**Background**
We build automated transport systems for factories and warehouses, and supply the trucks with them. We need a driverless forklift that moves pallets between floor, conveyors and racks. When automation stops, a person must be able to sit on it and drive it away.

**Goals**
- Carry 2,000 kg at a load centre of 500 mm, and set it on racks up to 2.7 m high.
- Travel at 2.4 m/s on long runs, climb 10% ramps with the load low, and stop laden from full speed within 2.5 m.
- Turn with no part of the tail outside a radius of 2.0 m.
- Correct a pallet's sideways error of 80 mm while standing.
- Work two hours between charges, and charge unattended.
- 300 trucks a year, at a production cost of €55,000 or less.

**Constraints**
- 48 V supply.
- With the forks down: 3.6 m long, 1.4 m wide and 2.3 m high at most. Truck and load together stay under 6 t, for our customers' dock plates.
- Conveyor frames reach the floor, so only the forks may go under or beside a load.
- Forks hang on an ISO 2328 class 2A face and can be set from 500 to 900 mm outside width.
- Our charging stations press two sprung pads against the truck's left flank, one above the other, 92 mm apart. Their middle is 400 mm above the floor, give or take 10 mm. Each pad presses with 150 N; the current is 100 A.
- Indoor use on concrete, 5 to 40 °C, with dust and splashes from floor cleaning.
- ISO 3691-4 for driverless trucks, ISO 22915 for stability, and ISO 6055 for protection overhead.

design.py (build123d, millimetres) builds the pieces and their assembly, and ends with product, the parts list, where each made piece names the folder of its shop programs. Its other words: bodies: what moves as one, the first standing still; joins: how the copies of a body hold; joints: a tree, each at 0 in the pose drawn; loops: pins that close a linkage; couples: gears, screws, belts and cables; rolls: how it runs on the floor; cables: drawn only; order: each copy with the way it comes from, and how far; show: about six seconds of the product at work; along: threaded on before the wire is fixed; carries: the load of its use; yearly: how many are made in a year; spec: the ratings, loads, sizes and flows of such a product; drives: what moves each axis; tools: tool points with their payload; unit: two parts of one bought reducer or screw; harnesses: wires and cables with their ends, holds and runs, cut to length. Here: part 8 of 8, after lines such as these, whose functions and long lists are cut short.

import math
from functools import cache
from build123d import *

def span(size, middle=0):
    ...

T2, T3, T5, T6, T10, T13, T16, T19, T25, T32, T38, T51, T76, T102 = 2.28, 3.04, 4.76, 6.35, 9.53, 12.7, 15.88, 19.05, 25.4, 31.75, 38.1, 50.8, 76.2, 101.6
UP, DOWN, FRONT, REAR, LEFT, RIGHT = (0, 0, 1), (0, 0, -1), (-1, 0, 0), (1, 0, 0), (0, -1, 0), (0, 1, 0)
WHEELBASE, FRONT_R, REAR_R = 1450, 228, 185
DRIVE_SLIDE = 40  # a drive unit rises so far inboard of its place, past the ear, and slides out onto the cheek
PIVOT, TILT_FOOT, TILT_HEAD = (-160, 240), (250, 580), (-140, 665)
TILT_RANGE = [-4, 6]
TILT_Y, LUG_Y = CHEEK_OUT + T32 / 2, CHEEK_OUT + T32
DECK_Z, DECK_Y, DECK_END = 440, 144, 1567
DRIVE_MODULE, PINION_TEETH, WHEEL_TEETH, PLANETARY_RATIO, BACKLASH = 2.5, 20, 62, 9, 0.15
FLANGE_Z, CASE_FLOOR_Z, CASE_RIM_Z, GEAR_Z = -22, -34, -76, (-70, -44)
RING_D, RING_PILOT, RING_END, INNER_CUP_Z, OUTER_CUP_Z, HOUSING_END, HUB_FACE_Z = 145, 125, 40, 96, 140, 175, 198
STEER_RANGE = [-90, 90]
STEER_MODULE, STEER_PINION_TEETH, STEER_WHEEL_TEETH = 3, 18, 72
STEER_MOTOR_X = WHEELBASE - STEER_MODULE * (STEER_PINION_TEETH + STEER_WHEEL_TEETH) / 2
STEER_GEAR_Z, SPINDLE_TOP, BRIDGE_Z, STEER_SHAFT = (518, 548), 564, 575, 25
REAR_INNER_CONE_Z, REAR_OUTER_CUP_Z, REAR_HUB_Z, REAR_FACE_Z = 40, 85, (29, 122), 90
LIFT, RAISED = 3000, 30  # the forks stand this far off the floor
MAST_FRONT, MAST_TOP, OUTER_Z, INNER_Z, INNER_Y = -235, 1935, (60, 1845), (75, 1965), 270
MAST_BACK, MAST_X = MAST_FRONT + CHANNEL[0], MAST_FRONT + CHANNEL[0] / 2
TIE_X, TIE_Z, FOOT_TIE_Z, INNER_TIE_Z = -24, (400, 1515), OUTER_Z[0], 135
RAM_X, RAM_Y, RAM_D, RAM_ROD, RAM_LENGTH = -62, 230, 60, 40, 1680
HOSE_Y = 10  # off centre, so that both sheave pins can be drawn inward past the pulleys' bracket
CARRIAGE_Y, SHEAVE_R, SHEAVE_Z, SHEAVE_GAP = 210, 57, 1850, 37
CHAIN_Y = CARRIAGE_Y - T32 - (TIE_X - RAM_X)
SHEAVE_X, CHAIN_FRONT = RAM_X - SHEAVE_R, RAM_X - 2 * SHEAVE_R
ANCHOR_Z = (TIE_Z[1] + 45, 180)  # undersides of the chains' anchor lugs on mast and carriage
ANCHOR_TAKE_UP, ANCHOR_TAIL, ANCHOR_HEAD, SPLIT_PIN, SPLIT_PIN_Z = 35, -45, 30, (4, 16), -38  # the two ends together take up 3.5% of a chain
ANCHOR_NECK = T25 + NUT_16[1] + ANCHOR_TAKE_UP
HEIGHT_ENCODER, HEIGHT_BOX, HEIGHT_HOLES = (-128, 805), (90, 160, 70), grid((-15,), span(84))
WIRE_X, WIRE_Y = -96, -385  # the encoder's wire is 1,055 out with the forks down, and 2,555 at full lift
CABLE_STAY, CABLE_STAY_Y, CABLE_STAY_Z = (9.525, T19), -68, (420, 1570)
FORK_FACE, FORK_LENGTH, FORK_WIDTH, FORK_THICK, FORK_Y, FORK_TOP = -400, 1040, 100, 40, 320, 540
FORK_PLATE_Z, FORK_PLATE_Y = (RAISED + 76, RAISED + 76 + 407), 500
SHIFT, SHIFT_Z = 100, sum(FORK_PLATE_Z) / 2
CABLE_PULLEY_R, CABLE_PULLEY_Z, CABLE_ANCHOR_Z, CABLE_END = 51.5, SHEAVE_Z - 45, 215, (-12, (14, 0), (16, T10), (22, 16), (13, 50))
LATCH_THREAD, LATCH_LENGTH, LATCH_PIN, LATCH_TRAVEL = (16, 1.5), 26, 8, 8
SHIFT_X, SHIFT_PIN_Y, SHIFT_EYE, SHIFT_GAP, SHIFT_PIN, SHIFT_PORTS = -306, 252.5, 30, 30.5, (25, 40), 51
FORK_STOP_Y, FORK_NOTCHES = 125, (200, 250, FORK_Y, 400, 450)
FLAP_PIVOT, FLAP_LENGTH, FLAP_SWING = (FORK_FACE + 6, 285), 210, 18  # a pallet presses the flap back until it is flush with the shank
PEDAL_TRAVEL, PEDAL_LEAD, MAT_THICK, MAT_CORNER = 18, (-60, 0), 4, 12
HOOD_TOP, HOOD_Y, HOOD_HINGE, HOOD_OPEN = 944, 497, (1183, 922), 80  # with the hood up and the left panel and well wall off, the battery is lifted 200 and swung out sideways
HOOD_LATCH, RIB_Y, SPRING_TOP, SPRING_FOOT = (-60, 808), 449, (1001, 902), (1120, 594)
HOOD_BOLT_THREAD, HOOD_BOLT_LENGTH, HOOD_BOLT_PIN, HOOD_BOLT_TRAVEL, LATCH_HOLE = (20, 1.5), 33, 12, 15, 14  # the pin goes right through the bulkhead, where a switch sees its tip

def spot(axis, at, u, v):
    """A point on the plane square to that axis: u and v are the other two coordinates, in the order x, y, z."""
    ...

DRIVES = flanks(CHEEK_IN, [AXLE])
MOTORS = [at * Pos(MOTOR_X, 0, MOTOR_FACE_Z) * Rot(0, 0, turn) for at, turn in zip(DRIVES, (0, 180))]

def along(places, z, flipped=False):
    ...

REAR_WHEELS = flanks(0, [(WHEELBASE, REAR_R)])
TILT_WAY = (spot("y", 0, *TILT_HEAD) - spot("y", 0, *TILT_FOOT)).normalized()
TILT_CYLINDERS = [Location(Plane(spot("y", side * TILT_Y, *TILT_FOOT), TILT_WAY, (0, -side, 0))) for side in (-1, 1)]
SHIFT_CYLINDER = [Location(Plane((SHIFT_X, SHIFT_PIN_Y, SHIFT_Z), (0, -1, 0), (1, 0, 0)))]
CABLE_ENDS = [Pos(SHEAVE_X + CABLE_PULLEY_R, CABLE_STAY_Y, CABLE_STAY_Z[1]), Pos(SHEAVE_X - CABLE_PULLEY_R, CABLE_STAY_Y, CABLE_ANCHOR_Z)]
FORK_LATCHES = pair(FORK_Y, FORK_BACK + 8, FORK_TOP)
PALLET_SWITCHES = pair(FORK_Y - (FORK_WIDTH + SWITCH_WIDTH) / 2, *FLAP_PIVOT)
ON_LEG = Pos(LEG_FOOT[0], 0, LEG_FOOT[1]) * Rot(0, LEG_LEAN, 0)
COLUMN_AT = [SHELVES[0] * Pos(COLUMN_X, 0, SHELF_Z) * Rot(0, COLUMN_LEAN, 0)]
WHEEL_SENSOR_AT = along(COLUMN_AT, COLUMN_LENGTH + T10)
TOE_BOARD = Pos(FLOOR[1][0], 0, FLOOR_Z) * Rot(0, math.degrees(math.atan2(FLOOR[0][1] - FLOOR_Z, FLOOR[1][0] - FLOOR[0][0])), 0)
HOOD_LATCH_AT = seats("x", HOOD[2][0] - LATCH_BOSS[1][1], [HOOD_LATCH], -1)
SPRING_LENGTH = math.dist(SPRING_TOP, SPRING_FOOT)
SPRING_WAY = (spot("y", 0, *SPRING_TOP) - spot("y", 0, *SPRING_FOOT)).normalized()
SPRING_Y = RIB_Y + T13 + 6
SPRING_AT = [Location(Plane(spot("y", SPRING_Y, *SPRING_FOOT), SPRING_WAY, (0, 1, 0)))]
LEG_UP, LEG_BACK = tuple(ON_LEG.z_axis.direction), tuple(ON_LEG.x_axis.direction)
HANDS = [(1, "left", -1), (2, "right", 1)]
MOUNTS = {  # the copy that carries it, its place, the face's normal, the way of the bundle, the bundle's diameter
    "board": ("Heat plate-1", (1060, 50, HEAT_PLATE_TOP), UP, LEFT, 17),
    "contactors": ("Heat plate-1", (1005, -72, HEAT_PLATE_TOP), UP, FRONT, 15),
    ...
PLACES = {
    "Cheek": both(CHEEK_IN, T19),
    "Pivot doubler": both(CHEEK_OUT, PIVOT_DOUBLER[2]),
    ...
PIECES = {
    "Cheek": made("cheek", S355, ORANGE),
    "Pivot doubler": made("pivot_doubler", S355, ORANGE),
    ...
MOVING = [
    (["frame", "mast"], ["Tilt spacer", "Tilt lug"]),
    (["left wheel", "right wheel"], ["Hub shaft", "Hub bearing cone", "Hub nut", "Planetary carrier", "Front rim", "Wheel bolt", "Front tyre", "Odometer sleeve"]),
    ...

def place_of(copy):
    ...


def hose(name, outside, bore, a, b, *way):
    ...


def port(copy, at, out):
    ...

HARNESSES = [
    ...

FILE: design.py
    *[hose(f"{side.title()} lift hose", 15, 10, port("Valve block-1", (-55, 10 + s * 20, 29), FRONT), port(f"Lift barrel-{k}", (0, -s * (RAM_D / 2 + 10), 45), (0, -s, 0)),
           (0, 10 + s * 20, 515), (-60, 10 + s * 30, 400), (RAM_X, s * 82, 225)) for k, side, s in HANDS],
    *[hose(f"{side.title()} tilt hose {i}", 12, 6, port("Valve block-1", (x, s * 92, 29), (0, s, 0)), port(f"Tilt barrel-{k}", (along_barrel, 0, 48), UP)) for k, side, s in HANDS for i, x, along_barrel in ((1, 30, 105), (2, -5, 150))],
    hose("Side shift twin hose", 12, 6, port("Valve block-1", (-55, CABLE_STAY_Y + 21, 29), FRONT), port("Hose union-1", (RAM_X - TIE_X, 0, -25), DOWN), (20, CABLE_STAY_Y + 21, 540), (-35, CABLE_STAY_Y + 21, 630), "hose 1", "hose 2"),
]


# ================================================================ joins and order of assembly

OVER_SILL = [(0, 30, 0), (0, 0, 18), (0, 120, 0)]


def copies(*names):
    """All copies of the pieces named; (name, k, n) is the k-th of n equal shares of them."""
    out = []
    for name in names:
        name, k, n = name if isinstance(name, tuple) else (name, 0, 1)
        count = len(PLACES.get(name, ())) // n
        out += [f"{name}-{k * count + i + 1}" for i in range(count)] or [name]
    return out


def joined(kind, *chain):
    """Joins each piece of the chain to the next, copy by copy."""
    out = []
    for a, b in zip(map(copies, chain), map(copies, chain[1:])):
        n = max(len(a), len(b))
        out += [[a[k * len(a) // n], b[k * len(b) // n], kind] for k in range(n)]
    return out


def crosswise(a, *others):
    return [[p, q, "weld"] for p in copies(a) for q in copies(*others)]


def put(way, *names, travel=60):
    return [{"put": copies(*(name if isinstance(name, list) else [name])), "from": list(way), "travel": travel} for name in names]


def by_path(path, *names):
    return [{"put": copies(*names), "path": [list(move) for move in path]}]


def sides(*names, way=1, travel=60):
    """Each piece goes on from the left and from the right (way -1: from the middle)."""
    half = lambda name, k: (name[0], 2 * name[1] + k, 2 * name[2]) if isinstance(name, tuple) else (name, k, 2)
    return [step for name in names for k in (0, 1) for step in put((0, way * (2 * k - 1), 0), [half(n, k) for n in (name if isinstance(name, list) else [name])], travel=travel)]


def own(*names, axis="z", way=1, travel=60):
    """Each copy comes in along an axis of its own."""
    steps = []
    for name in names:
        ways = {}
        for copy in copies(*(name if isinstance(name, list) else [name])):
            piece, _, number = copy.rpartition("-")
            ways.setdefault(tuple(round(way * c, 5) + 0.0 for c in getattr(PLACES[piece][int(number) - 1], axis + "_axis").direction), []).append(copy)
        steps += [{"put": some, "from": list(direction), "travel": travel} for direction, some in ways.items()]
    return steps


def mounts(*hosts):
    round_about = {"left corner": RIGHT, "stop rear": RIGHT, "stop front": RIGHT, "dash root": REAR, "right odometer": REAR, "shelf": REAR}
    return [step for k, (name, (host, _, normal, *_)) in enumerate(MOUNTS.items(), 1) if host.startswith(hosts)
            for step in by_path([Vector(normal) * 10] + [Vector(way) * 150 for key, way in round_about.items() if key == name], f"Tie mount-{k}")]


def group(name, *steps):
    return [{"group": name, "steps": [step for some in steps for step in some]}]

def drive_unit(k):
    out, inward, mine = Vector(0, 2 * k - 1, 0), Vector(0, 1 - 2 * k, 0), lambda *names: [(name, k, 2) for name in names]
    return (group(f"motor {k + 1}", put(UP, mine("Drive motor", "Drive rotor")), own(*mine("Pinion key"), axis="x"), put(out, *mine("Drive pinion", "Pinion circlip")))
            + group(f"drive {k + 1}", put(out, *mine("Hub housing"), [(name, 2 * k + 1, 4) for name in ("Hub bearing cup", "Hub bearing cone")], *mine("Hub seal", "Hub shaft"), travel=180),
                    put(inward, [(name, 2 * k, 4) for name in ("Hub bearing cup", "Hub bearing cone")], *mine("Hub nut"), travel=120),
                    put(inward, mine("Planetary ring", "Planetary carrier", "Planetary sun", "Input bearing outer ring", "Input bearing inner ring"), *mine("Gear case"), travel=100),
                    *[by_path([out * 45, (place_of(screw).position.X, 0, place_of(screw).position.Z - FRONT_R)], screw) for screw in copies(*mine("Case screw"))], own(*mine("Ring screw")),
                    put(inward, *mine("Gear wheel", "Sun circlip", "Plate dowel"), mine("Plate bearing outer ring", "Plate bearing inner ring")),
                    put(inward, *mine("Motor plate", "Plate screw", "Oil plug", "Breather"), f"@motor {k + 1}", *mine("Motor screw"))))


def rear_hub(k):
    out, inward, rings = (0, 2 * k - 1, 0), (0, 1 - 2 * k, 0), lambda i: [(name, i, 4) for name in ("Rear bearing cup", "Rear bearing cone")]
    return group(f"rear hub {k + 1}", put(out, ("Rear hub", k, 2), rings(2 * k + 1)), put(inward, rings(2 * k), ("Rear seal", k, 2)))


def guard_foot(k):
    return group(f"foot {k + 1}", put(UP, ("Foot strap", k, 2)), own(("Foot nut plate", k, 2), way=-1, travel=200), put(LEFT, ("Foot cheek", 2 * k, 4)), put(RIGHT, ("Foot cheek", 2 * k + 1, 4)))


def slabs(k):
    return copies(*[(name, k, 2) for name in ("Lower slab", "Middle slab", "Upper slab")])


def scanner(k):
    return [("Scanner", k, 5), ("Scanner window", k, 5)]


def leg_scanner(k):
    return (group(f"leg scanner {k + 1}", put(UP, ("Scanner wing", k, 2)), put((0, 1 - 2 * k, 0), ("Scanner shelf", k, 2)), own(scanner(k + 3), way=-1), own(("Scanner screw", k + 3, 7)))
            + by_path([(0, 2 * k - 1, 0), (-130, 0, -60), (0, 200 * (2 * k - 1), 0)], f"@leg scanner {k + 1}"))


def fork(k):
    inward = (0, 1 - 2 * k, 0)
    return (group(f"conduit {k + 1}", put(UP, ("Fork conduit", k, 2)), put(FRONT, ("Conduit clip", 2 * k + 1, 4), ("Conduit clip", 2 * k, 4), travel=900), own(("Conduit bush", k, 2), travel=15))
            + group(f"fork {k + 1}", put(UP, ("Fork", k, 2)), put(inward, f"@conduit {k + 1}", ("Clip screw", k, 2), [("Pallet switch", k, 2), ("Pallet flap", k, 2)], ("Switch screw", k, 4)), put(FRONT, ("Tip sensor", k, 2), ("Tip screw", k, 2))))


# Welds are MAG fillets; the shifter's hooks and the roller tracks are welded through. The roller stubs are welded in their holes from behind, and the pivot bosses on one mandrel.
# The spindle is preheated, centred by its spigot and clocked by its spline in the jig, and takes a fillet of 10.
# Screws without a locking nut are set with threadlocker. The carrier bars' running faces and the steering gears are greased.
JOINS = [
    *joined("weld", "Valve shelf", "Cross beam", "Cheek", "Front bulkhead", "Well floor", "Rear bulkhead", "Steering deck", "Deck gusset", "Rear bulkhead", "Battery rail", "Front bulkhead", "Belly plate", "Cheek", "Fender", "Cover tab"),
    *crosswise("Left side plate", "Front bulkhead", "Rear bulkhead", "Well floor", "Fender-1", "Step skirt-1"), *crosswise("Right side plate", "Front bulkhead", "Rear bulkhead", "Well floor", "Fender-2", "Step skirt-2", "Hatch bar"),
    *joined("weld", "Step skirt", "Step", "Cheek", ("Tilt spacer", 0, 2)), *joined("weld", "Tilt spacer", "Tilt lug"), *crosswise("Rear bulkhead", "Hinge lug", "Spring lug", "Weight ledge"),
    *joined("weld", "Foot nut plate", "Foot strap", "Foot cheek", "Fender"), *joined("weld", "Foot cheek", "Step"), *joined("weld", "Knuckle", "Spindle"), *joined("weld", "Steering stop", "Steering bridge"), *joined("weld", *slabs(0)), *joined("weld", *slabs(1)),
    *joined("weld", "Head tie", "Head plate", "Outer channel", "Tie band"), *crosswise("Lower tie", "Tie band-1", "Tie band-3", "Cable stay"), *crosswise("Upper tie", "Tie band-2", "Tie band-4", ("Anchor lug", 0, 2), "Cable stay"),
    *joined("weld", "Outer channel", "Foot band", "Foot tie", "Outer channel", "Pivot boss"), *joined("weld", "Mast pad", "Outer channel", "Tilt block", ("Tilt spacer", 1, 2)),
    *joined("weld", "Height vane", "Inner tie", "Inner channel", "Crosshead", "Sheave cheek"), *joined("weld", "Crosshead", "Pulley bracket"), *joined("weld", "Carriage stop", "Inner channel", "Roller stub"),
    *joined("weld", "Roller track", "Inner channel"), *joined("weld", "Outer channel", "Head pad", "Head plate"), *joined("weld", "Pivot doubler", "Cheek"), *crosswise("Carrier stiffener", "Carrier bar-2", "Carriage plate"),
    *crosswise("Carrier bar", "Carriage plate", "Shift lug"), *joined("weld", ("Anchor lug", 1, 2), "Carriage plate", "Carriage stub"), *joined("weld", "Carriage plate-2", "Cable post"), *joined("weld", "Carrier bar-1", "Cable anchor"), *crosswise("Cable lug", "Cable stay", "Upper tie"),
    *crosswise("Fork plate", "Backing bar", "Shift boss", "Camera plate"), *crosswise("Backing bar-1", "Shifter hook-2", "Shifter hook-4"), *crosswise("Backing bar-2", "Shifter hook-1", "Shifter hook-3"), *joined("weld", "Backrest post", "Backrest beam"),
    *joined("weld", "Leg foot", "Guard bow", "Roof side", "Rear post", "Corner plate", "Guard bow"), *joined("weld", "Rear post", "Post foot"), *crosswise("Roof side", "Roof bar", "Crown bar", "Roof beam"),
    *[weld for bar in ("Roof bar", "Crown bar-1") for weld in crosswise(bar, "Long slat", "Rising slat")], *[weld for bar in ("Crown bar-2", "Roof beam") for weld in crosswise(bar, "Short slat", ("Crown slat", 1, 2))],
    *crosswise("Crown bar", ("Crown slat", 0, 2)), *joined("weld", "Grab handle", "Guard bow-1"), *joined("weld", "Display hanger", "Long slat-2"),
    *joined("weld", "Box hanger", "Roof beam"), *joined("weld", "Arm backing", "Roof box", "Roof box end"), *crosswise("Roof box end-1", "Lid tab-1", "Lid tab-3"), *crosswise("Roof box end-2", "Lid tab-2", "Lid tab-4"),
    *joined("weld", "Column shelf", "Column", "Column flange"), *crosswise("Hood", "Hood rib", "Hood beam", "Latch boss", "Hood handle", "Seat riser"), *crosswise("Hood beam", "Hood rib"), *crosswise("Rear skirt", "Skirt tab", "Rear lid tab"),
    *joined("weld", "Side rail-1", "Rail insert-1"), *joined("weld", "Side rail-2", "Rail insert-3"), *crosswise("Rear rail", "Rail insert-2", "Rail insert-4", "Bumper stay"),
    *joined("weld", "Bumper bracket", "Bracket rib"), *crosswise("Side rail-1", "Bumper bracket-1", "Bumper bracket-2"), *crosswise("Side rail-2", "Bumper bracket-4", "Bumper bracket-5"),
    *joined("weld", "Rear rail", "Bumper bracket-3", "Scanner arm-1"), *joined("weld", "Rear rail", "Bumper bracket-6", "Scanner arm-2"), *joined("weld", "Scanner arm", "Scanner roof"),
    *joined("weld", "Cross beam", "Scanner hanger"), *joined("weld", "Scanner wing", "Scanner shelf"),
    *joined("press", "Hub bearing cup", "Hub housing", "Hub seal"), *joined("press", "Hub housing", "Planetary ring"), *joined("press", "Spindle bearing cup", "Steering housing", "Spindle seal"),
    *joined("press", "Rear bearing cup", "Rear hub", "Rear seal"), *joined("press", "Rear hub", "Grease cap"), *joined("press", "Rear axle", "Knuckle"), *joined("press", "Pivot bush", "Pivot boss"),
    *joined("press", "Plate bearing inner ring", "Planetary sun"), *joined("press", "Plate dowel", "Gear case"), *joined("press", "Torque pin", "Torque plate"),
    *joined("press", "Tube plug", "Guard bow"), *joined("press", "Clinch standoff", "Roof box"), *joined("snap", "Tank filter", "Tank seal"), *joined("press", "Conduit bush", "Fork conduit"), *joined("clamp", "Conduit clip", "Fork conduit"),
    *joined("glue", "Side edge", "Side rail"), *joined("glue", "Rear edge", "Rear rail"), *joined("rests", "Floor mat", "Floor plate"),
    *[[f"Tie mount-{k}", host, "glue"] for k, (host, *_) in enumerate(MOUNTS.values(), 1)],
]

ORDER = [
    *guard_foot(0), *guard_foot(1), *group("right side", put(LEFT, "Right side plate", "Hatch bar")),
    *put(UP, "Well floor", "Front bulkhead", "Rear bulkhead"), *sides("Battery rail", travel=200), *put(FRONT, "Belly plate"), *sides("Cheek", "Pivot doubler"), *put(UP, "Cross beam", "Valve shelf", "Hinge lug", travel=200), *put(FRONT, "Spring lug"), *put(DOWN, "Scanner hanger"),
    *put(REAR, "Steering deck", "Deck gusset", "Weight ledge"), *sides("Fender", "Step", "Step skirt", "Cover tab", ("Tilt spacer", 0, 2), ("Tilt lug", 0, 2), travel=250), *put(LEFT, "Left side plate", travel=120), *put(RIGHT, "@right side", travel=120), *put(UP, "@foot 1", "@foot 2"),
    *mounts("Belly plate", "Front bulkhead", "Rear bulkhead", "Well floor", "Valve shelf", "Cross beam", "Cheek", "Left side plate", "Right side plate"),

    *drive_unit(0), *drive_unit(1), *[step for k, _, s in HANDS for step in by_path([(0, -s * DRIVE_SLIDE, 0), (0, 0, -260)], f"@drive {k}")],
    *[step for bolt, at in zip(copies("Flange bolt"), PLACES["Flange bolt"]) for step in by_path([at.z_axis.direction * 60, (at.position.X / 5, 0, (at.position.Z - FRONT_R) / 5), at.z_axis.direction * 250], bolt)],
    # Each brake goes on and comes off in the truck, with its bolts in it: a ring spanner reaches them in the gap between the two.
    *[step for k, _, s in HANDS for step in group(f"brake {k}", put((0, -s, 0), [f"Brake-{k}", f"Brake disc-{k}"], ("Brake screw", k - 1, 2), travel=90))
      + by_path([(0, -s * 22, 0), (0, 0, -145), (-40, 0, -22), (0, 0, -160)], f"@brake {k}")],
    *put(REAR, "Fan filter", "Filter screw"), *rear_hub(0), *rear_hub(1),
    *group("steering bearing", put(DOWN, "Steering housing", ["Spindle bearing cup-1", "Spindle bearing cone-1"], "Spindle seal")),
    *group("steering", put(UP, "Knuckle", "Spindle"), put(LEFT, "Rear axle", travel=150), sides("Seal sleeve", travel=100), put(LEFT, "@rear hub 1", travel=100), put(RIGHT, "@rear hub 2", travel=100),
           sides("Rear nut", "Grease cap", ["Rear rim", "Rear tyre"], "Rear wheel bolt", travel=110), put(UP, "@steering bearing", ["Spindle bearing cup-2", "Spindle bearing cone-2"], travel=170)),
    *group("bridge", put(DOWN, "Steering bridge", "Steering stop")),
    *put(UP, "Bridge post"), *put(DOWN, ("Bridge nut", 0, 2)), *put(DOWN, "@steering", travel=460), *put(UP, "Housing screw", "Steering gear", "Stop screw", "Spindle nut", "Encoder magnet", "@bridge", ("Bridge nut", 1, 2), travel=260),
    *group("steering motor", put(UP, ["Steering motor", "Steering motor shaft"]), own("Steering key", axis="x"), put(DOWN, "Steering pinion", "Steering circlip")),
    *put(UP, "@steering motor", "Steering motor screw", "Angle sensor", "Angle sensor screw", travel=400),

    *group("pump", put(UP, "Pump motor"), put(RIGHT, "Gear pump", "Pump screw", travel=130), put(UP, "Pump union")), *group("valve", put(UP, "Valve block"), put(REAR, *copies("Valve elbow"))),
    *own(("Junction box", 0, 2), ("Junction screw", 0, 2), "Hood switch", ("Switch screw", 3, 4)),
    *by_path([(0, 0, 10), (60, 0, 0), (0, 0, 500)], "@pump"), *put(UP, "Pump motor screw", "Oil tank", "Tank strap", "Strap screw", "Tank seal", "Tank filter", "Pressure pipe", "@valve", "Valve screw", travel=500),
    *put(FRONT, "Fan", "Fan screw"),
    *put(UP, "Heat plate", "Heat plate screw", ["Inverter", "Contactor", "Precharge relay", "Main fuse", "Converter"], "Unit screw", ["Minus bus bar", "Plus bus bar"], "Bus link", "Board standoff", "Control board-1", ("Board screw", 0, 2), travel=300), *put(UP, ["Converter fuse", "Steering fuse", "Charging fuse"], "Bus bolt", "Terminal bolt", "Motor terminal bolt", travel=30),
    *sides(("Side grommet", 0, 2), ("Side grommet", 1, 2)), *group("charging contact", put(LEFT, "Charging block", "Charging contact", "Contact screw"), put(RIGHT, "Contact sleeve", "Contact bolt")), *put(LEFT, "@charging contact", "Block screw", "Docking sensor"),
    *group("left pack", put(UP, *slabs(0))), *group("right pack", put(UP, *slabs(1))),
    *put(REAR, "@left pack", "@right pack", travel=460), *put(FRONT, "Weight washer", "Weight bolt", travel=70),
    *by_path([(0, 0, 4), (460, 0, 0)], "Counterweight"), *[step for k, _, s in HANDS for step in by_path([(-72, 0, 0), (0, -s * 120, 0), (0, 0, 760)], ("Shell bolt", k - 1, 2))],
    *put(UP, "Jack screw"), *put(REAR, "Tow eye"),
    *put(UP, ["Safety controller", "Steering drive"], "Rear unit screw"), *mounts("Heat plate", "Counterweight"),

    *group("hose pulley", put(RIGHT, "Hose pulley", "Pulley screw")), *group("cable pulley", put(LEFT, "Cable pulley", "Cable pulley screw")),
    *group("inner mast", put(UP, "Inner channel", "Carriage stop"), sides("Roller track"), put(REAR, "Inner tie", "Height vane", "Crosshead"), put(FRONT, "Sheave cheek", travel=130), put(DOWN, "Pulley bracket"), own("Roller stub", ("Mast roller", 0, 4), ("Roller circlip", 0, 3), ("Thrust pad", 0, 4)),
           put(DOWN, "Chain sheave", travel=120), own(("Clevis pin", 2, 3), travel=70), own(("Keeper", 2, 3), axis="x", travel=20), own(("Keeper screw", 2, 3), travel=20), *[by_path([(0, y, 0), (0, 0, -150)], name) for name, y in (("@hose pulley", 17), ("@cable pulley", -17))]),
    *group("shifter", put(UP, "Fork plate"), put(REAR, "Backing bar", "Shift boss", "Shifter hook"), put(FRONT, "Camera plate"), sides("Wear pad", travel=90), own("Pad screw", "Junction box-4", ("Junction screw", 3, 4), "Pallet camera", "Camera screw")),
    *group("carrier", put(UP, "Carriage plate", "Carrier bar-2"), put(DOWN, "Carrier bar-1"), put(UP, "Carrier stiffener", travel=100), put(REAR, "Shift lug"), sides(("Anchor lug", 1, 2), way=-1), put(UP, "Cable post"), put(REAR, "Cable anchor"),
           own("Carriage stub", *[[(name, k, shares) for k in (1, 2)] for name, shares in (("Mast roller", 4), ("Roller circlip", 3), ("Thrust pad", 4))]),
           put(UP, "Cable end-2"), mounts("Carrier bar", "Carrier stiffener"),
           put(FRONT, ["Shift barrel", "Shift rod"], "Shift pin-1"), put(LEFT, "@shifter", travel=1000), put(REAR, "Shift pin-2"), sides("Carrier end plate", "End plate bolt")),
    *[step for k in range(4) for step in group(f"anchor {k + 1}", put(DOWN, ("Chain anchor", k, 4), ("Anchor lock nut", k, 4), travel=70))],
    *[step for k in (0, 1) for step in group(f"head stub {k + 1}", own(("Head stub", k, 2), ("Thrust pad", 6 + k, 8)))],
    *group("mast", put(UP, "Outer channel", "Head pad"), put(REAR, "Foot tie"), sides("Foot band", "Tie band", "Head plate", "Pivot boss", "Tilt block", ("Tilt spacer", 1, 2), ("Tilt lug", 1, 2), "Mast pad"), put(REAR, "Lower tie", "Upper tie", "Head tie"),
           put(FRONT, ("Anchor lug", 0, 2), "Cable stay", "Cable lug"), mounts("Outer channel"), sides("Pivot bush"), by_path([(0, 0, 25), (-220, 0, 0)], "Lift barrel", "Lift rod"), put(FRONT, "Hose union", "Height switch"), put(REAR, ("Switch screw", 2, 4), "Tie washer", "Tie bolt", "Junction box-3", ("Junction screw", 2, 4), "Inclinometer", "Inclinometer screw"),
           put(UP, "@anchor 1", "@anchor 2"), put(DOWN, *copies(("Anchor nut", 0, 2)), travel=50), put(FRONT, ("Anchor split pin", 0, 2), travel=30),
           put(UP, "@inner mast", travel=1900), put(FRONT, ("Mast roller", 3, 4), travel=100), put(LEFT, "@head stub 1", travel=80), put(RIGHT, "@head stub 2", travel=80), sides("Head stub screw"),
           put(UP, "Cable end-1", "Rod bolt", "Wire arm", "Wire arm screw", travel=70), put(DOWN, "@carrier", travel=1020), *[by_path([(0, 0, 480), (300, 0, 0)], f"@anchor {k}") for k in (3, 4)], put(DOWN, *copies(("Anchor nut", 1, 2)), travel=50), put(FRONT, ("Anchor split pin", 1, 2), travel=30)),
    *put(FRONT, scanner(2), travel=120), *put(UP, ("Scanner screw", 2, 7), travel=30), *put(FRONT, "@mast", travel=250), *own("Pivot pin"), *own(("Lock screw", 1, 2), travel=28), *[step for k, _, s in HANDS for step in by_path([(0, 0, 110), (0, s * 400, 0)], f"Tilt barrel-{k}", f"Tilt rod-{k}")], *own(("Clevis pin", 0, 3), ("Clevis pin", 1, 3), travel=75),
    *own(*[("Keeper", k, 3) for k in (0, 1)], axis="x", travel=20), *own(*[("Keeper screw", k, 3) for k in (0, 1)], travel=20), *own("Height encoder", "Height encoder screw", travel=90),
    *fork(0), *fork(1), *put(LEFT, "@fork 1", travel=260), *put(RIGHT, "@fork 2", travel=260), *put(UP, ["Latch body-1", "Latch pin-1", "Latch body-2", "Latch pin-2"]),
    *group("backrest", put(UP, "Backrest beam"), sides("Backrest post"), put(FRONT, "Blanking screw-5"), mounts("Backrest beam")), *put(UP, "@backrest", travel=450), *sides("Backrest bolt"),
    *sides(["Front rim", "Front tyre"], "Wheel bolt", travel=220), *sides(["Odometer", "Odometer sleeve"], ("Lock screw", 0, 2)),
    *[step for k, way in enumerate((LEFT, RIGHT)) for step in group(f"wheel cover {k + 1}", put(way, ("Torque plate", k, 2), ("Torque pin", k, 2), ("Wheel cover", k, 2), ("Odometer screw", k, 2)), mounts(f"Wheel cover-{k + 1}")) + put(way, f"@wheel cover {k + 1}")], *put(UP, copies("Blanking screw")[:4]), *sides("Cover screw"),

    *put(UP, "Battery", "Battery screw", travel=560), *put(RIGHT, "Hatch", "Hatch screw"),
    *put(UP, "Floor plate", "Floor screw", "Floor mat"),
    *group("hood", put(UP, "Hood", "Seat riser"), put(DOWN, "Hood rib", "Hood beam", travel=160), put(FRONT, "Latch boss", "Hood handle")),
    *put(UP, "@hood", "Hood grommet", travel=160), *sides("Hinge screw"), *by_path(OVER_SILL, "Gas spring rod", "Gas spring tube"), *by_path(OVER_SILL, "Spring screw"), *put(FRONT, ["Hood latch body", "Hood latch pin"]),
    *put(UP, ["Seat frame", "Seat cushion", "Seat back", "Lever armrest", "Folded armrest", "Belt retractor", "Belt buckle"], *copies("Seat bolt"), travel=30),
    *group("guard", put(UP, "Roof side", "Roof bar", "Crown bar", "Roof beam", "Long slat", "Short slat", "Rising slat", "Crown slat", travel=80), sides("Guard bow", "Rear post", "Corner plate"), own("Leg foot", "Post foot", way=-1), own("Grab handle", axis="x"), put(DOWN, "Display hanger"), put(REAR, "Box hanger"), mounts("Guard bow", "Roof beam")),
    *put(UP, "@guard", travel=200), *own("Leg bolt", "Post bolt", "Tube plug"), *put(REAR, "Rear deck", "Rear deck screw", travel=120),
    *by_path([(0, -3, 0), (0, 0, 25), (0, -60, 0)], "Well wall-1"), *by_path([(0, 3, 0), (0, 0, 25), (0, 60, 0)], "Well wall-2"), *sides("Well screw", "Panel standoff"), *put(LEFT, "Left panel"), *put(RIGHT, "Right panel"), *sides("Panel screw"),
    *group("cowl", put(UP, "Cowl"), mounts("Cowl")), *group("dash", put(UP, "Dash"), own(["Dash stop body", "Dash stop button"], "Dash stop nut")),
    *by_path([(-16, 0, 0), (0, 0, 300), (0, -1100, 0)], "@cowl"), *own(("Cowl screw", 0, 3), ("Cowl screw", 1, 3), travel=25), *own("Dash post", travel=100), *own(("Cowl screw", 2, 3), travel=25), *put(LEG_BACK, "@dash", travel=150),
    *own("Dash screw"), *put(TOE_BOARD.z_axis.direction, ["Pedal base", "Pedal"], "Pedal screw"),
    *group("column", put(UP, "Column shelf"), own("Column", "Column flange")),
    *by_path([ON_LEG.z_axis.direction * 115, (350, 0, 0), (0, -700, 0)], "@column"), *put(ON_LEG.z_axis.direction, "Instrument shelf", travel=110), *own("Shelf screw", ["Wheel sensor", "Wheel sensor shaft"], *copies("Wheel sensor screw"), "Instrument", "Instrument screw"),
    *by_path([COLUMN_AT[0].z_axis.direction * 60, (300, 0, 0), (0, -700, 0)], "Steering wheel"), *own("Wheel nut"),
    *own(["Control station", "Control stop button", "Control button"], ["Stop station", "Stop button"], "Station screw", "Display", "Display screw", "Green lamp", travel=80),
    *leg_scanner(0), *leg_scanner(1), *own(("Scanner screw", 5, 7), ("Scanner screw", 6, 7)), *own("Lamp bracket", axis="x", way=-1), *own("Lamp screw", ["Head lamp", "Head lamp lens"], "Amber lamp", travel=15),
    *group("roof box", put(UP, "Roof box"), sides("Roof box end"), put(UP, "Lid tab"), put(FRONT, "Arm backing"), put(DOWN, "Clinch standoff")),
    *put(REAR, "@roof box", "Roof box bolt", "Laser arm", "Laser arm screw"), *own("Roof grommet", "Navigation laser", "Laser screw", travel=20), *mounts("Laser arm"), *[step for k, _, s in HANDS for step in by_path([(0, 0, -300), (0, s * 400, 0)], f"Line projector-{k}")],
    *put(UP, "Control board-2", ("Board screw", 1, 2), "Navigation computer", travel=150), *own("Computer screw", "Computer nut"),
    *[step for k, way in enumerate((LEFT, RIGHT)) for step in group(f"side bumper {k + 1}", put(UP, ("Side rail", k, 2), *[[(name, 3 * k + i, 6) for i in (0, 1)] for name in ("Bumper bracket", "Bracket rib")]), put(REAR, ("Rail insert", 2 * k, 4)), put(way, ("Side edge", k, 2))) + put(way, f"@side bumper {k + 1}", travel=100)],
    *group("rear bumper", put(UP, "Rear rail", ["Bumper bracket-3", "Bumper bracket-6"], ["Bracket rib-3", "Bracket rib-6"], "Scanner arm", "Scanner roof", "Bumper stay"), put(FRONT, ["Rail insert-2", "Rail insert-4"]),
           put(REAR, "Rear edge", travel=650), put(REAR, scanner(0) + scanner(1), travel=120), put(UP, [("Scanner screw", k, 7) for k in (0, 1)])),
    *put(REAR, "@rear bumper", travel=560), *sides("Bumper bolt"), *put(DOWN, "Stay bolt", travel=45), *put(UP, *copies("Splice plate"), ("Splice screw", 0, 2), ("Splice screw", 1, 2)),
    *put(UP, "Roof box lid", "Roof lid screw"),
    *group("rear skirt", put(UP, "Rear skirt"), own("Skirt tab", "Rear lid tab", axis="x", way=-1), own("Tail lamp", "Tail lamp nut", "Rear lid standoff", travel=30)),
    *put(UP, "@rear skirt", travel=200), *put(UP, "Skirt screw", "Rear lid", "Rear lid screw"),
]

# ================================================================ bodies, joints and drives

BODIES = {"frame": []}
for bodies, names in MOVING:
    for share, body in enumerate(bodies):
        BODIES.setdefault(body, []).extend(copies(*[(name, share, len(bodies)) for name in names]))
for members in BODIES.values():
    members += [f"Tie mount-{k}" for k, (host, *_) in enumerate(MOUNTS.values(), 1) if host in members]


def joint(name, kind, on, moves, at, axis, **more):
    return {"name": name, "type": kind, "on": on, "moves": moves, "at": list(at), "axis": list(axis), **more}


def over_sheave(y, start, end, radius=SHEAVE_R, z=SHEAVE_Z):
    """The way of a chain, hose or cable from the outer mast, over the inner mast's head, and down."""
    front, back = span(2 * radius, SHEAVE_X)
    return [["mast", [back, y, start], UP], ["inner mast", [back, y, z], UP], ["inner mast", [SHEAVE_X, y, z + radius], FRONT], ["inner mast", [front, y, z], DOWN], ["carriage", [front, y, end], DOWN]]


SIDES = list(enumerate(("left", "right")))
FORK_RANGE = [FORK_STOP_Y + FORK_WIDTH / 2 - FORK_Y, FORK_PLATE_Y - FORK_WIDTH / 2 - FORK_Y]
WHEEL_TORQUE, STEER_TORQUE = 890, 550
LOAD_CENTRE = [FORK_FACE - 500, 0, RAISED + FORK_THICK]

product = {
    "name": "Driverless three-wheel counterbalanced forklift, 2,000 kg",
    "yearly": 300,
    "pieces": PIECES,
    "bodies": BODIES,
    "joins": JOINS,
    # Latches, pallet flaps and pedals are held by the springs inside their bought units, the steering wheel by its sensor's friction; holds_by names each unit's two parts
    "joints": [
        joint("steer", "hinge", "frame", "steering", (WHEELBASE, 0, DECK_Z), UP, range=STEER_RANGE),  # the controller's range; the stops meet 2 degrees beyond it
        joint("steering pinion", "hinge", "frame", "steering pinion", (STEER_MOTOR_X, 0, BRIDGE_Z), UP),
        *[joint(f"{side} wheel", "hinge", "frame", f"{side} wheel", along(DRIVES, OUTER_CUP_Z)[k].position, RIGHT) for k, side in SIDES],
        *[joint(f"{side} sun", "hinge", "frame", f"{side} sun", along(DRIVES, CASE_FLOOR_Z)[k].position, RIGHT) for k, side in SIDES],
        *[joint(f"{side} rotor", "hinge", "frame", f"{side} rotor", MOTORS[k].position, RIGHT) for k, side in SIDES],
        *[joint(f"{side} rear wheel", "hinge", "steering", f"{side} rear wheel", along(REAR_WHEELS, REAR_FACE_Z)[k].position, RIGHT) for k, side in SIDES],
        joint("tilt", "hinge", "frame", "mast", spot("y", 0, *PIVOT), RIGHT, range=TILT_RANGE),
        *[joint(f"{side} tilt swing", "hinge", "frame", f"{side} tilt barrel", TILT_CYLINDERS[k].position, RIGHT) for k, side in SIDES],
        *[joint(f"{side} tilt stroke", "slide", f"{side} tilt barrel", f"{side} tilt rod", TILT_CYLINDERS[k].position, TILT_WAY, range=[-47, 33]) for k, side in SIDES],
        joint("lift", "slide", "mast", "carriage", (MAST_X, 0, SHIFT_Z), UP, range=[-RAISED, LIFT - RAISED]),
        joint("lift stroke", "slide", "mast", "inner mast", (MAST_X, 0, SHIFT_Z), UP, range=[-RAISED / 2, (LIFT - RAISED) / 2]),
        joint("side shift", "slide", "carriage", "shifter", (SHIFT_X, 0, SHIFT_Z), RIGHT, range=[-SHIFT, SHIFT]),
        joint("shift swing", "hinge", "carriage", "shift barrel", SHIFT_CYLINDER[0].position, REAR),
        joint("shift stroke", "slide", "shift barrel", "shift rod", SHIFT_CYLINDER[0].position, RIGHT, range=[-SHIFT, SHIFT]),
        *[joint(f"{side} fork", "slide", "shifter", f"{side} fork", FORK_LATCHES[k].position, (LEFT, RIGHT)[k], range=FORK_RANGE, after={f"{side} latch": LATCH_TRAVEL}, holds_by=[f"Latch pin-{k + 1}", "Fork plate-1"]) for k, side in SIDES],
        *[joint(f"{side} latch", "slide", f"{side} fork", f"{side} latch", FORK_LATCHES[k].position, UP, range=[0, LATCH_TRAVEL], holds_by=[f"Latch body-{k + 1}", f"Latch pin-{k + 1}"]) for k, side in SIDES],
        *[joint(f"{side} flap", "hinge", f"{side} fork", f"{side} flap", PALLET_SWITCHES[k].position, LEFT, range=[0, FLAP_SWING], holds_by=[f"Pallet switch-{k + 1}", f"Pallet flap-{k + 1}"]) for k, side in SIDES],
        joint("hood", "hinge", "frame", "hood", spot("y", 0, *HOOD_HINGE), RIGHT, range=[0, HOOD_OPEN], after={"hood latch": HOOD_BOLT_TRAVEL}, holds_by=["Gas spring rod-1", "Gas spring tube-1"]),
        joint("hood latch", "slide", "hood", "hood latch", HOOD_LATCH_AT[0].position, FRONT, range=[0, HOOD_BOLT_TRAVEL], holds_by=["Hood latch body-1", "Hood latch pin-1"]),
        joint("spring swing", "hinge", "frame", "spring rod", SPRING_AT[0].position, RIGHT),
        joint("spring stroke", "slide", "spring rod", "spring tube", SPRING_AT[0].position, SPRING_WAY, range=[304 - SPRING_LENGTH, 504 - SPRING_LENGTH]),
        joint("steering wheel", "hinge", "frame", "steering wheel", WHEEL_SENSOR_AT[0].position, WHEEL_SENSOR_AT[0].z_axis.direction, holds_by=["Wheel sensor-1", "Wheel sensor shaft-1"]),
        *[joint(name, "hinge", "frame", name, PLACES["Pedal"][k].position, LEFT, range=[0, PEDAL_TRAVEL], holds_by=[f"Pedal base-{k + 1}", f"Pedal-{k + 1}"]) for k, name in enumerate(("brake pedal", "accelerator"))],
    ],
    "loops": [*[{"between": [f"{side} tilt rod", "mast"], "at": list(spot("y", (2 * k - 1) * TILT_Y, *TILT_HEAD)), "axis": RIGHT} for k, side in SIDES],
              {"between": ["shift rod", "shifter"], "at": [SHIFT_X, -SHIFT_PIN_Y, SHIFT_Z], "axis": REAR},
              {"between": ["spring tube", "hood"], "at": list(spot("y", SPRING_Y, *SPRING_TOP)), "axis": RIGHT}],
    "couples": [
        {"follows": "steering pinion", "drive": "steer", "ratio": -STEER_WHEEL_TEETH / STEER_PINION_TEETH, "between": ["Steering pinion-1", "Steering gear-1"]},
        *[{"follows": f"{side} sun", "drive": f"{side} wheel", "ratio": PLANETARY_RATIO, "between": [f"Planetary sun-{k + 1}", f"Planetary carrier-{k + 1}"], "unit": True} for k, side in SIDES],
        *[{"follows": f"{side} rotor", "drive": f"{side} sun", "ratio": -WHEEL_TEETH / PINION_TEETH, "between": [f"Drive pinion-{k + 1}", f"Gear wheel-{k + 1}"]} for k, side in SIDES],
        {"follows": "lift stroke", "drive": "lift", "ratio": 0.5, "cable": True},  # the cylinders push the inner mast, and two leaf chains pull the carriage twice as far
    ],
    "rolls": {"along": FRONT, "wheels": [[f"{side} {wheel}", f"{tyre}-{k + 1}"] for wheel, tyre in (("wheel", "Front tyre"), ("rear wheel", "Rear tyre")) for k, side in SIDES]},
    # Traction: 33 Nm (75 peak) x 27.9 x 0.97. Steering: 145 Nm x 4 x 0.95. Cylinders: rated at 14 MPa, peak at the relief valve's 17.5.
    # Lift and tilt each have two cylinders on one valve, of which one is named; a cylinder's brake is its load-holding valve
    "drives": [
        *[{"joint": f"{side} wheel", "by": [f"Drive motor-{k + 1}", f"Drive rotor-{k + 1}"], "rated": WHEEL_TORQUE, "peak": 2000, "speed": 680, "brake": True} for k, side in SIDES],
        {"joint": "steer", "by": ["Steering motor-1", "Steering motor shaft-1"], "rated": STEER_TORQUE, "peak": 1100, "speed": 45},
        {"joint": "tilt", "by": ["Tilt barrel-1", "Tilt rod-1"], "rated": 24000, "peak": 30000, "speed": 3, "brake": True},
        {"joint": "lift", "by": ["Lift barrel-1", "Lift rod-1"], "rated": 27000, "peak": 34000, "speed": 340, "brake": True},
        {"joint": "side shift", "by": ["Shift barrel-1", "Shift rod-1"], "rated": 17000, "peak": 22000, "speed": 75, "brake": True},
    ],
    "tools": [{"on": "Fork plate-1", "at": LOAD_CENTRE, "payload_kg": 2000}],
    "carries": [{"on": ["Fork-1", "Fork-2"], "newtons": 19620}, {"on": ["Seat frame-1"], "newtons": 1000}],
    "harnesses": HARNESSES,
    # What runs taut over a sheave or drum: two leaf chains BL634, the side shift's twin hose, the carriage's reeling cable (24 V and CAN), and the height encoder's wire. They are no pieces
    "cables": [
        *[{"d": 16, "finish": "blackened steel", "through": over_sheave(y, *(z + ANCHOR_NECK + ANCHOR_HEAD for z in ANCHOR_Z))} for y in span(2 * CHAIN_Y)],  # links left out
        *[{"d": 12, "finish": "black rubber", "through": [*over_sheave(y, TIE_Z[1] + T38 + 25, SHIFT_Z + 50), ["carriage", [CHAIN_FRONT - 50, y, SHIFT_Z], FRONT], ["carriage", [SHIFT_X + SHIFT_PORTS, y, SHIFT_Z], FRONT]]} for y in span(15, HOSE_Y)],
        {"d": 5.7, "finish": "black rubber", "through": over_sheave(CABLE_STAY_Y, *(at.position.Z + CABLE_END[-1][1] for at in CABLE_ENDS), CABLE_PULLEY_R, CABLE_PULLEY_Z)},
        {"d": 1, "finish": "stainless steel", "through": [["mast", [WIRE_X, WIRE_Y, HEIGHT_ENCODER[1] + HEIGHT_BOX[1] / 2 + 16], UP], ["inner mast", [WIRE_X, WIRE_Y, INNER_Z[1] + T6], UP]]},
    ],
    "order": ORDER,
    "show": [
        {"move": {"roll": 700}, "seconds": 1.3},
        {"move": {"lift": 300, "tilt": 5}, "seconds": 0.9},
        {"move": {"roll": 0}, "seconds": 1.2},
        {"move": {"lift": 2900, "tilt": 0, "steer": 70}, "seconds": 2},
        {"move": {"side shift": 100, "tilt": -1}, "seconds": 0.7},
        {"move": {"lift": 0, "side shift": 0, "tilt": 0, "steer": 0}, "seconds": 1.8},
    ],
    "spec": {"size": [3222, 1250, 2035], "grams": 3350000, "volts": 48, "watts": 21800,
             "loads": [*[{"joint": f"{side} wheel", "newton_metres": WHEEL_TORQUE} for _, side in SIDES], {"joint": "steer", "newton_metres": STEER_TORQUE}]},
}
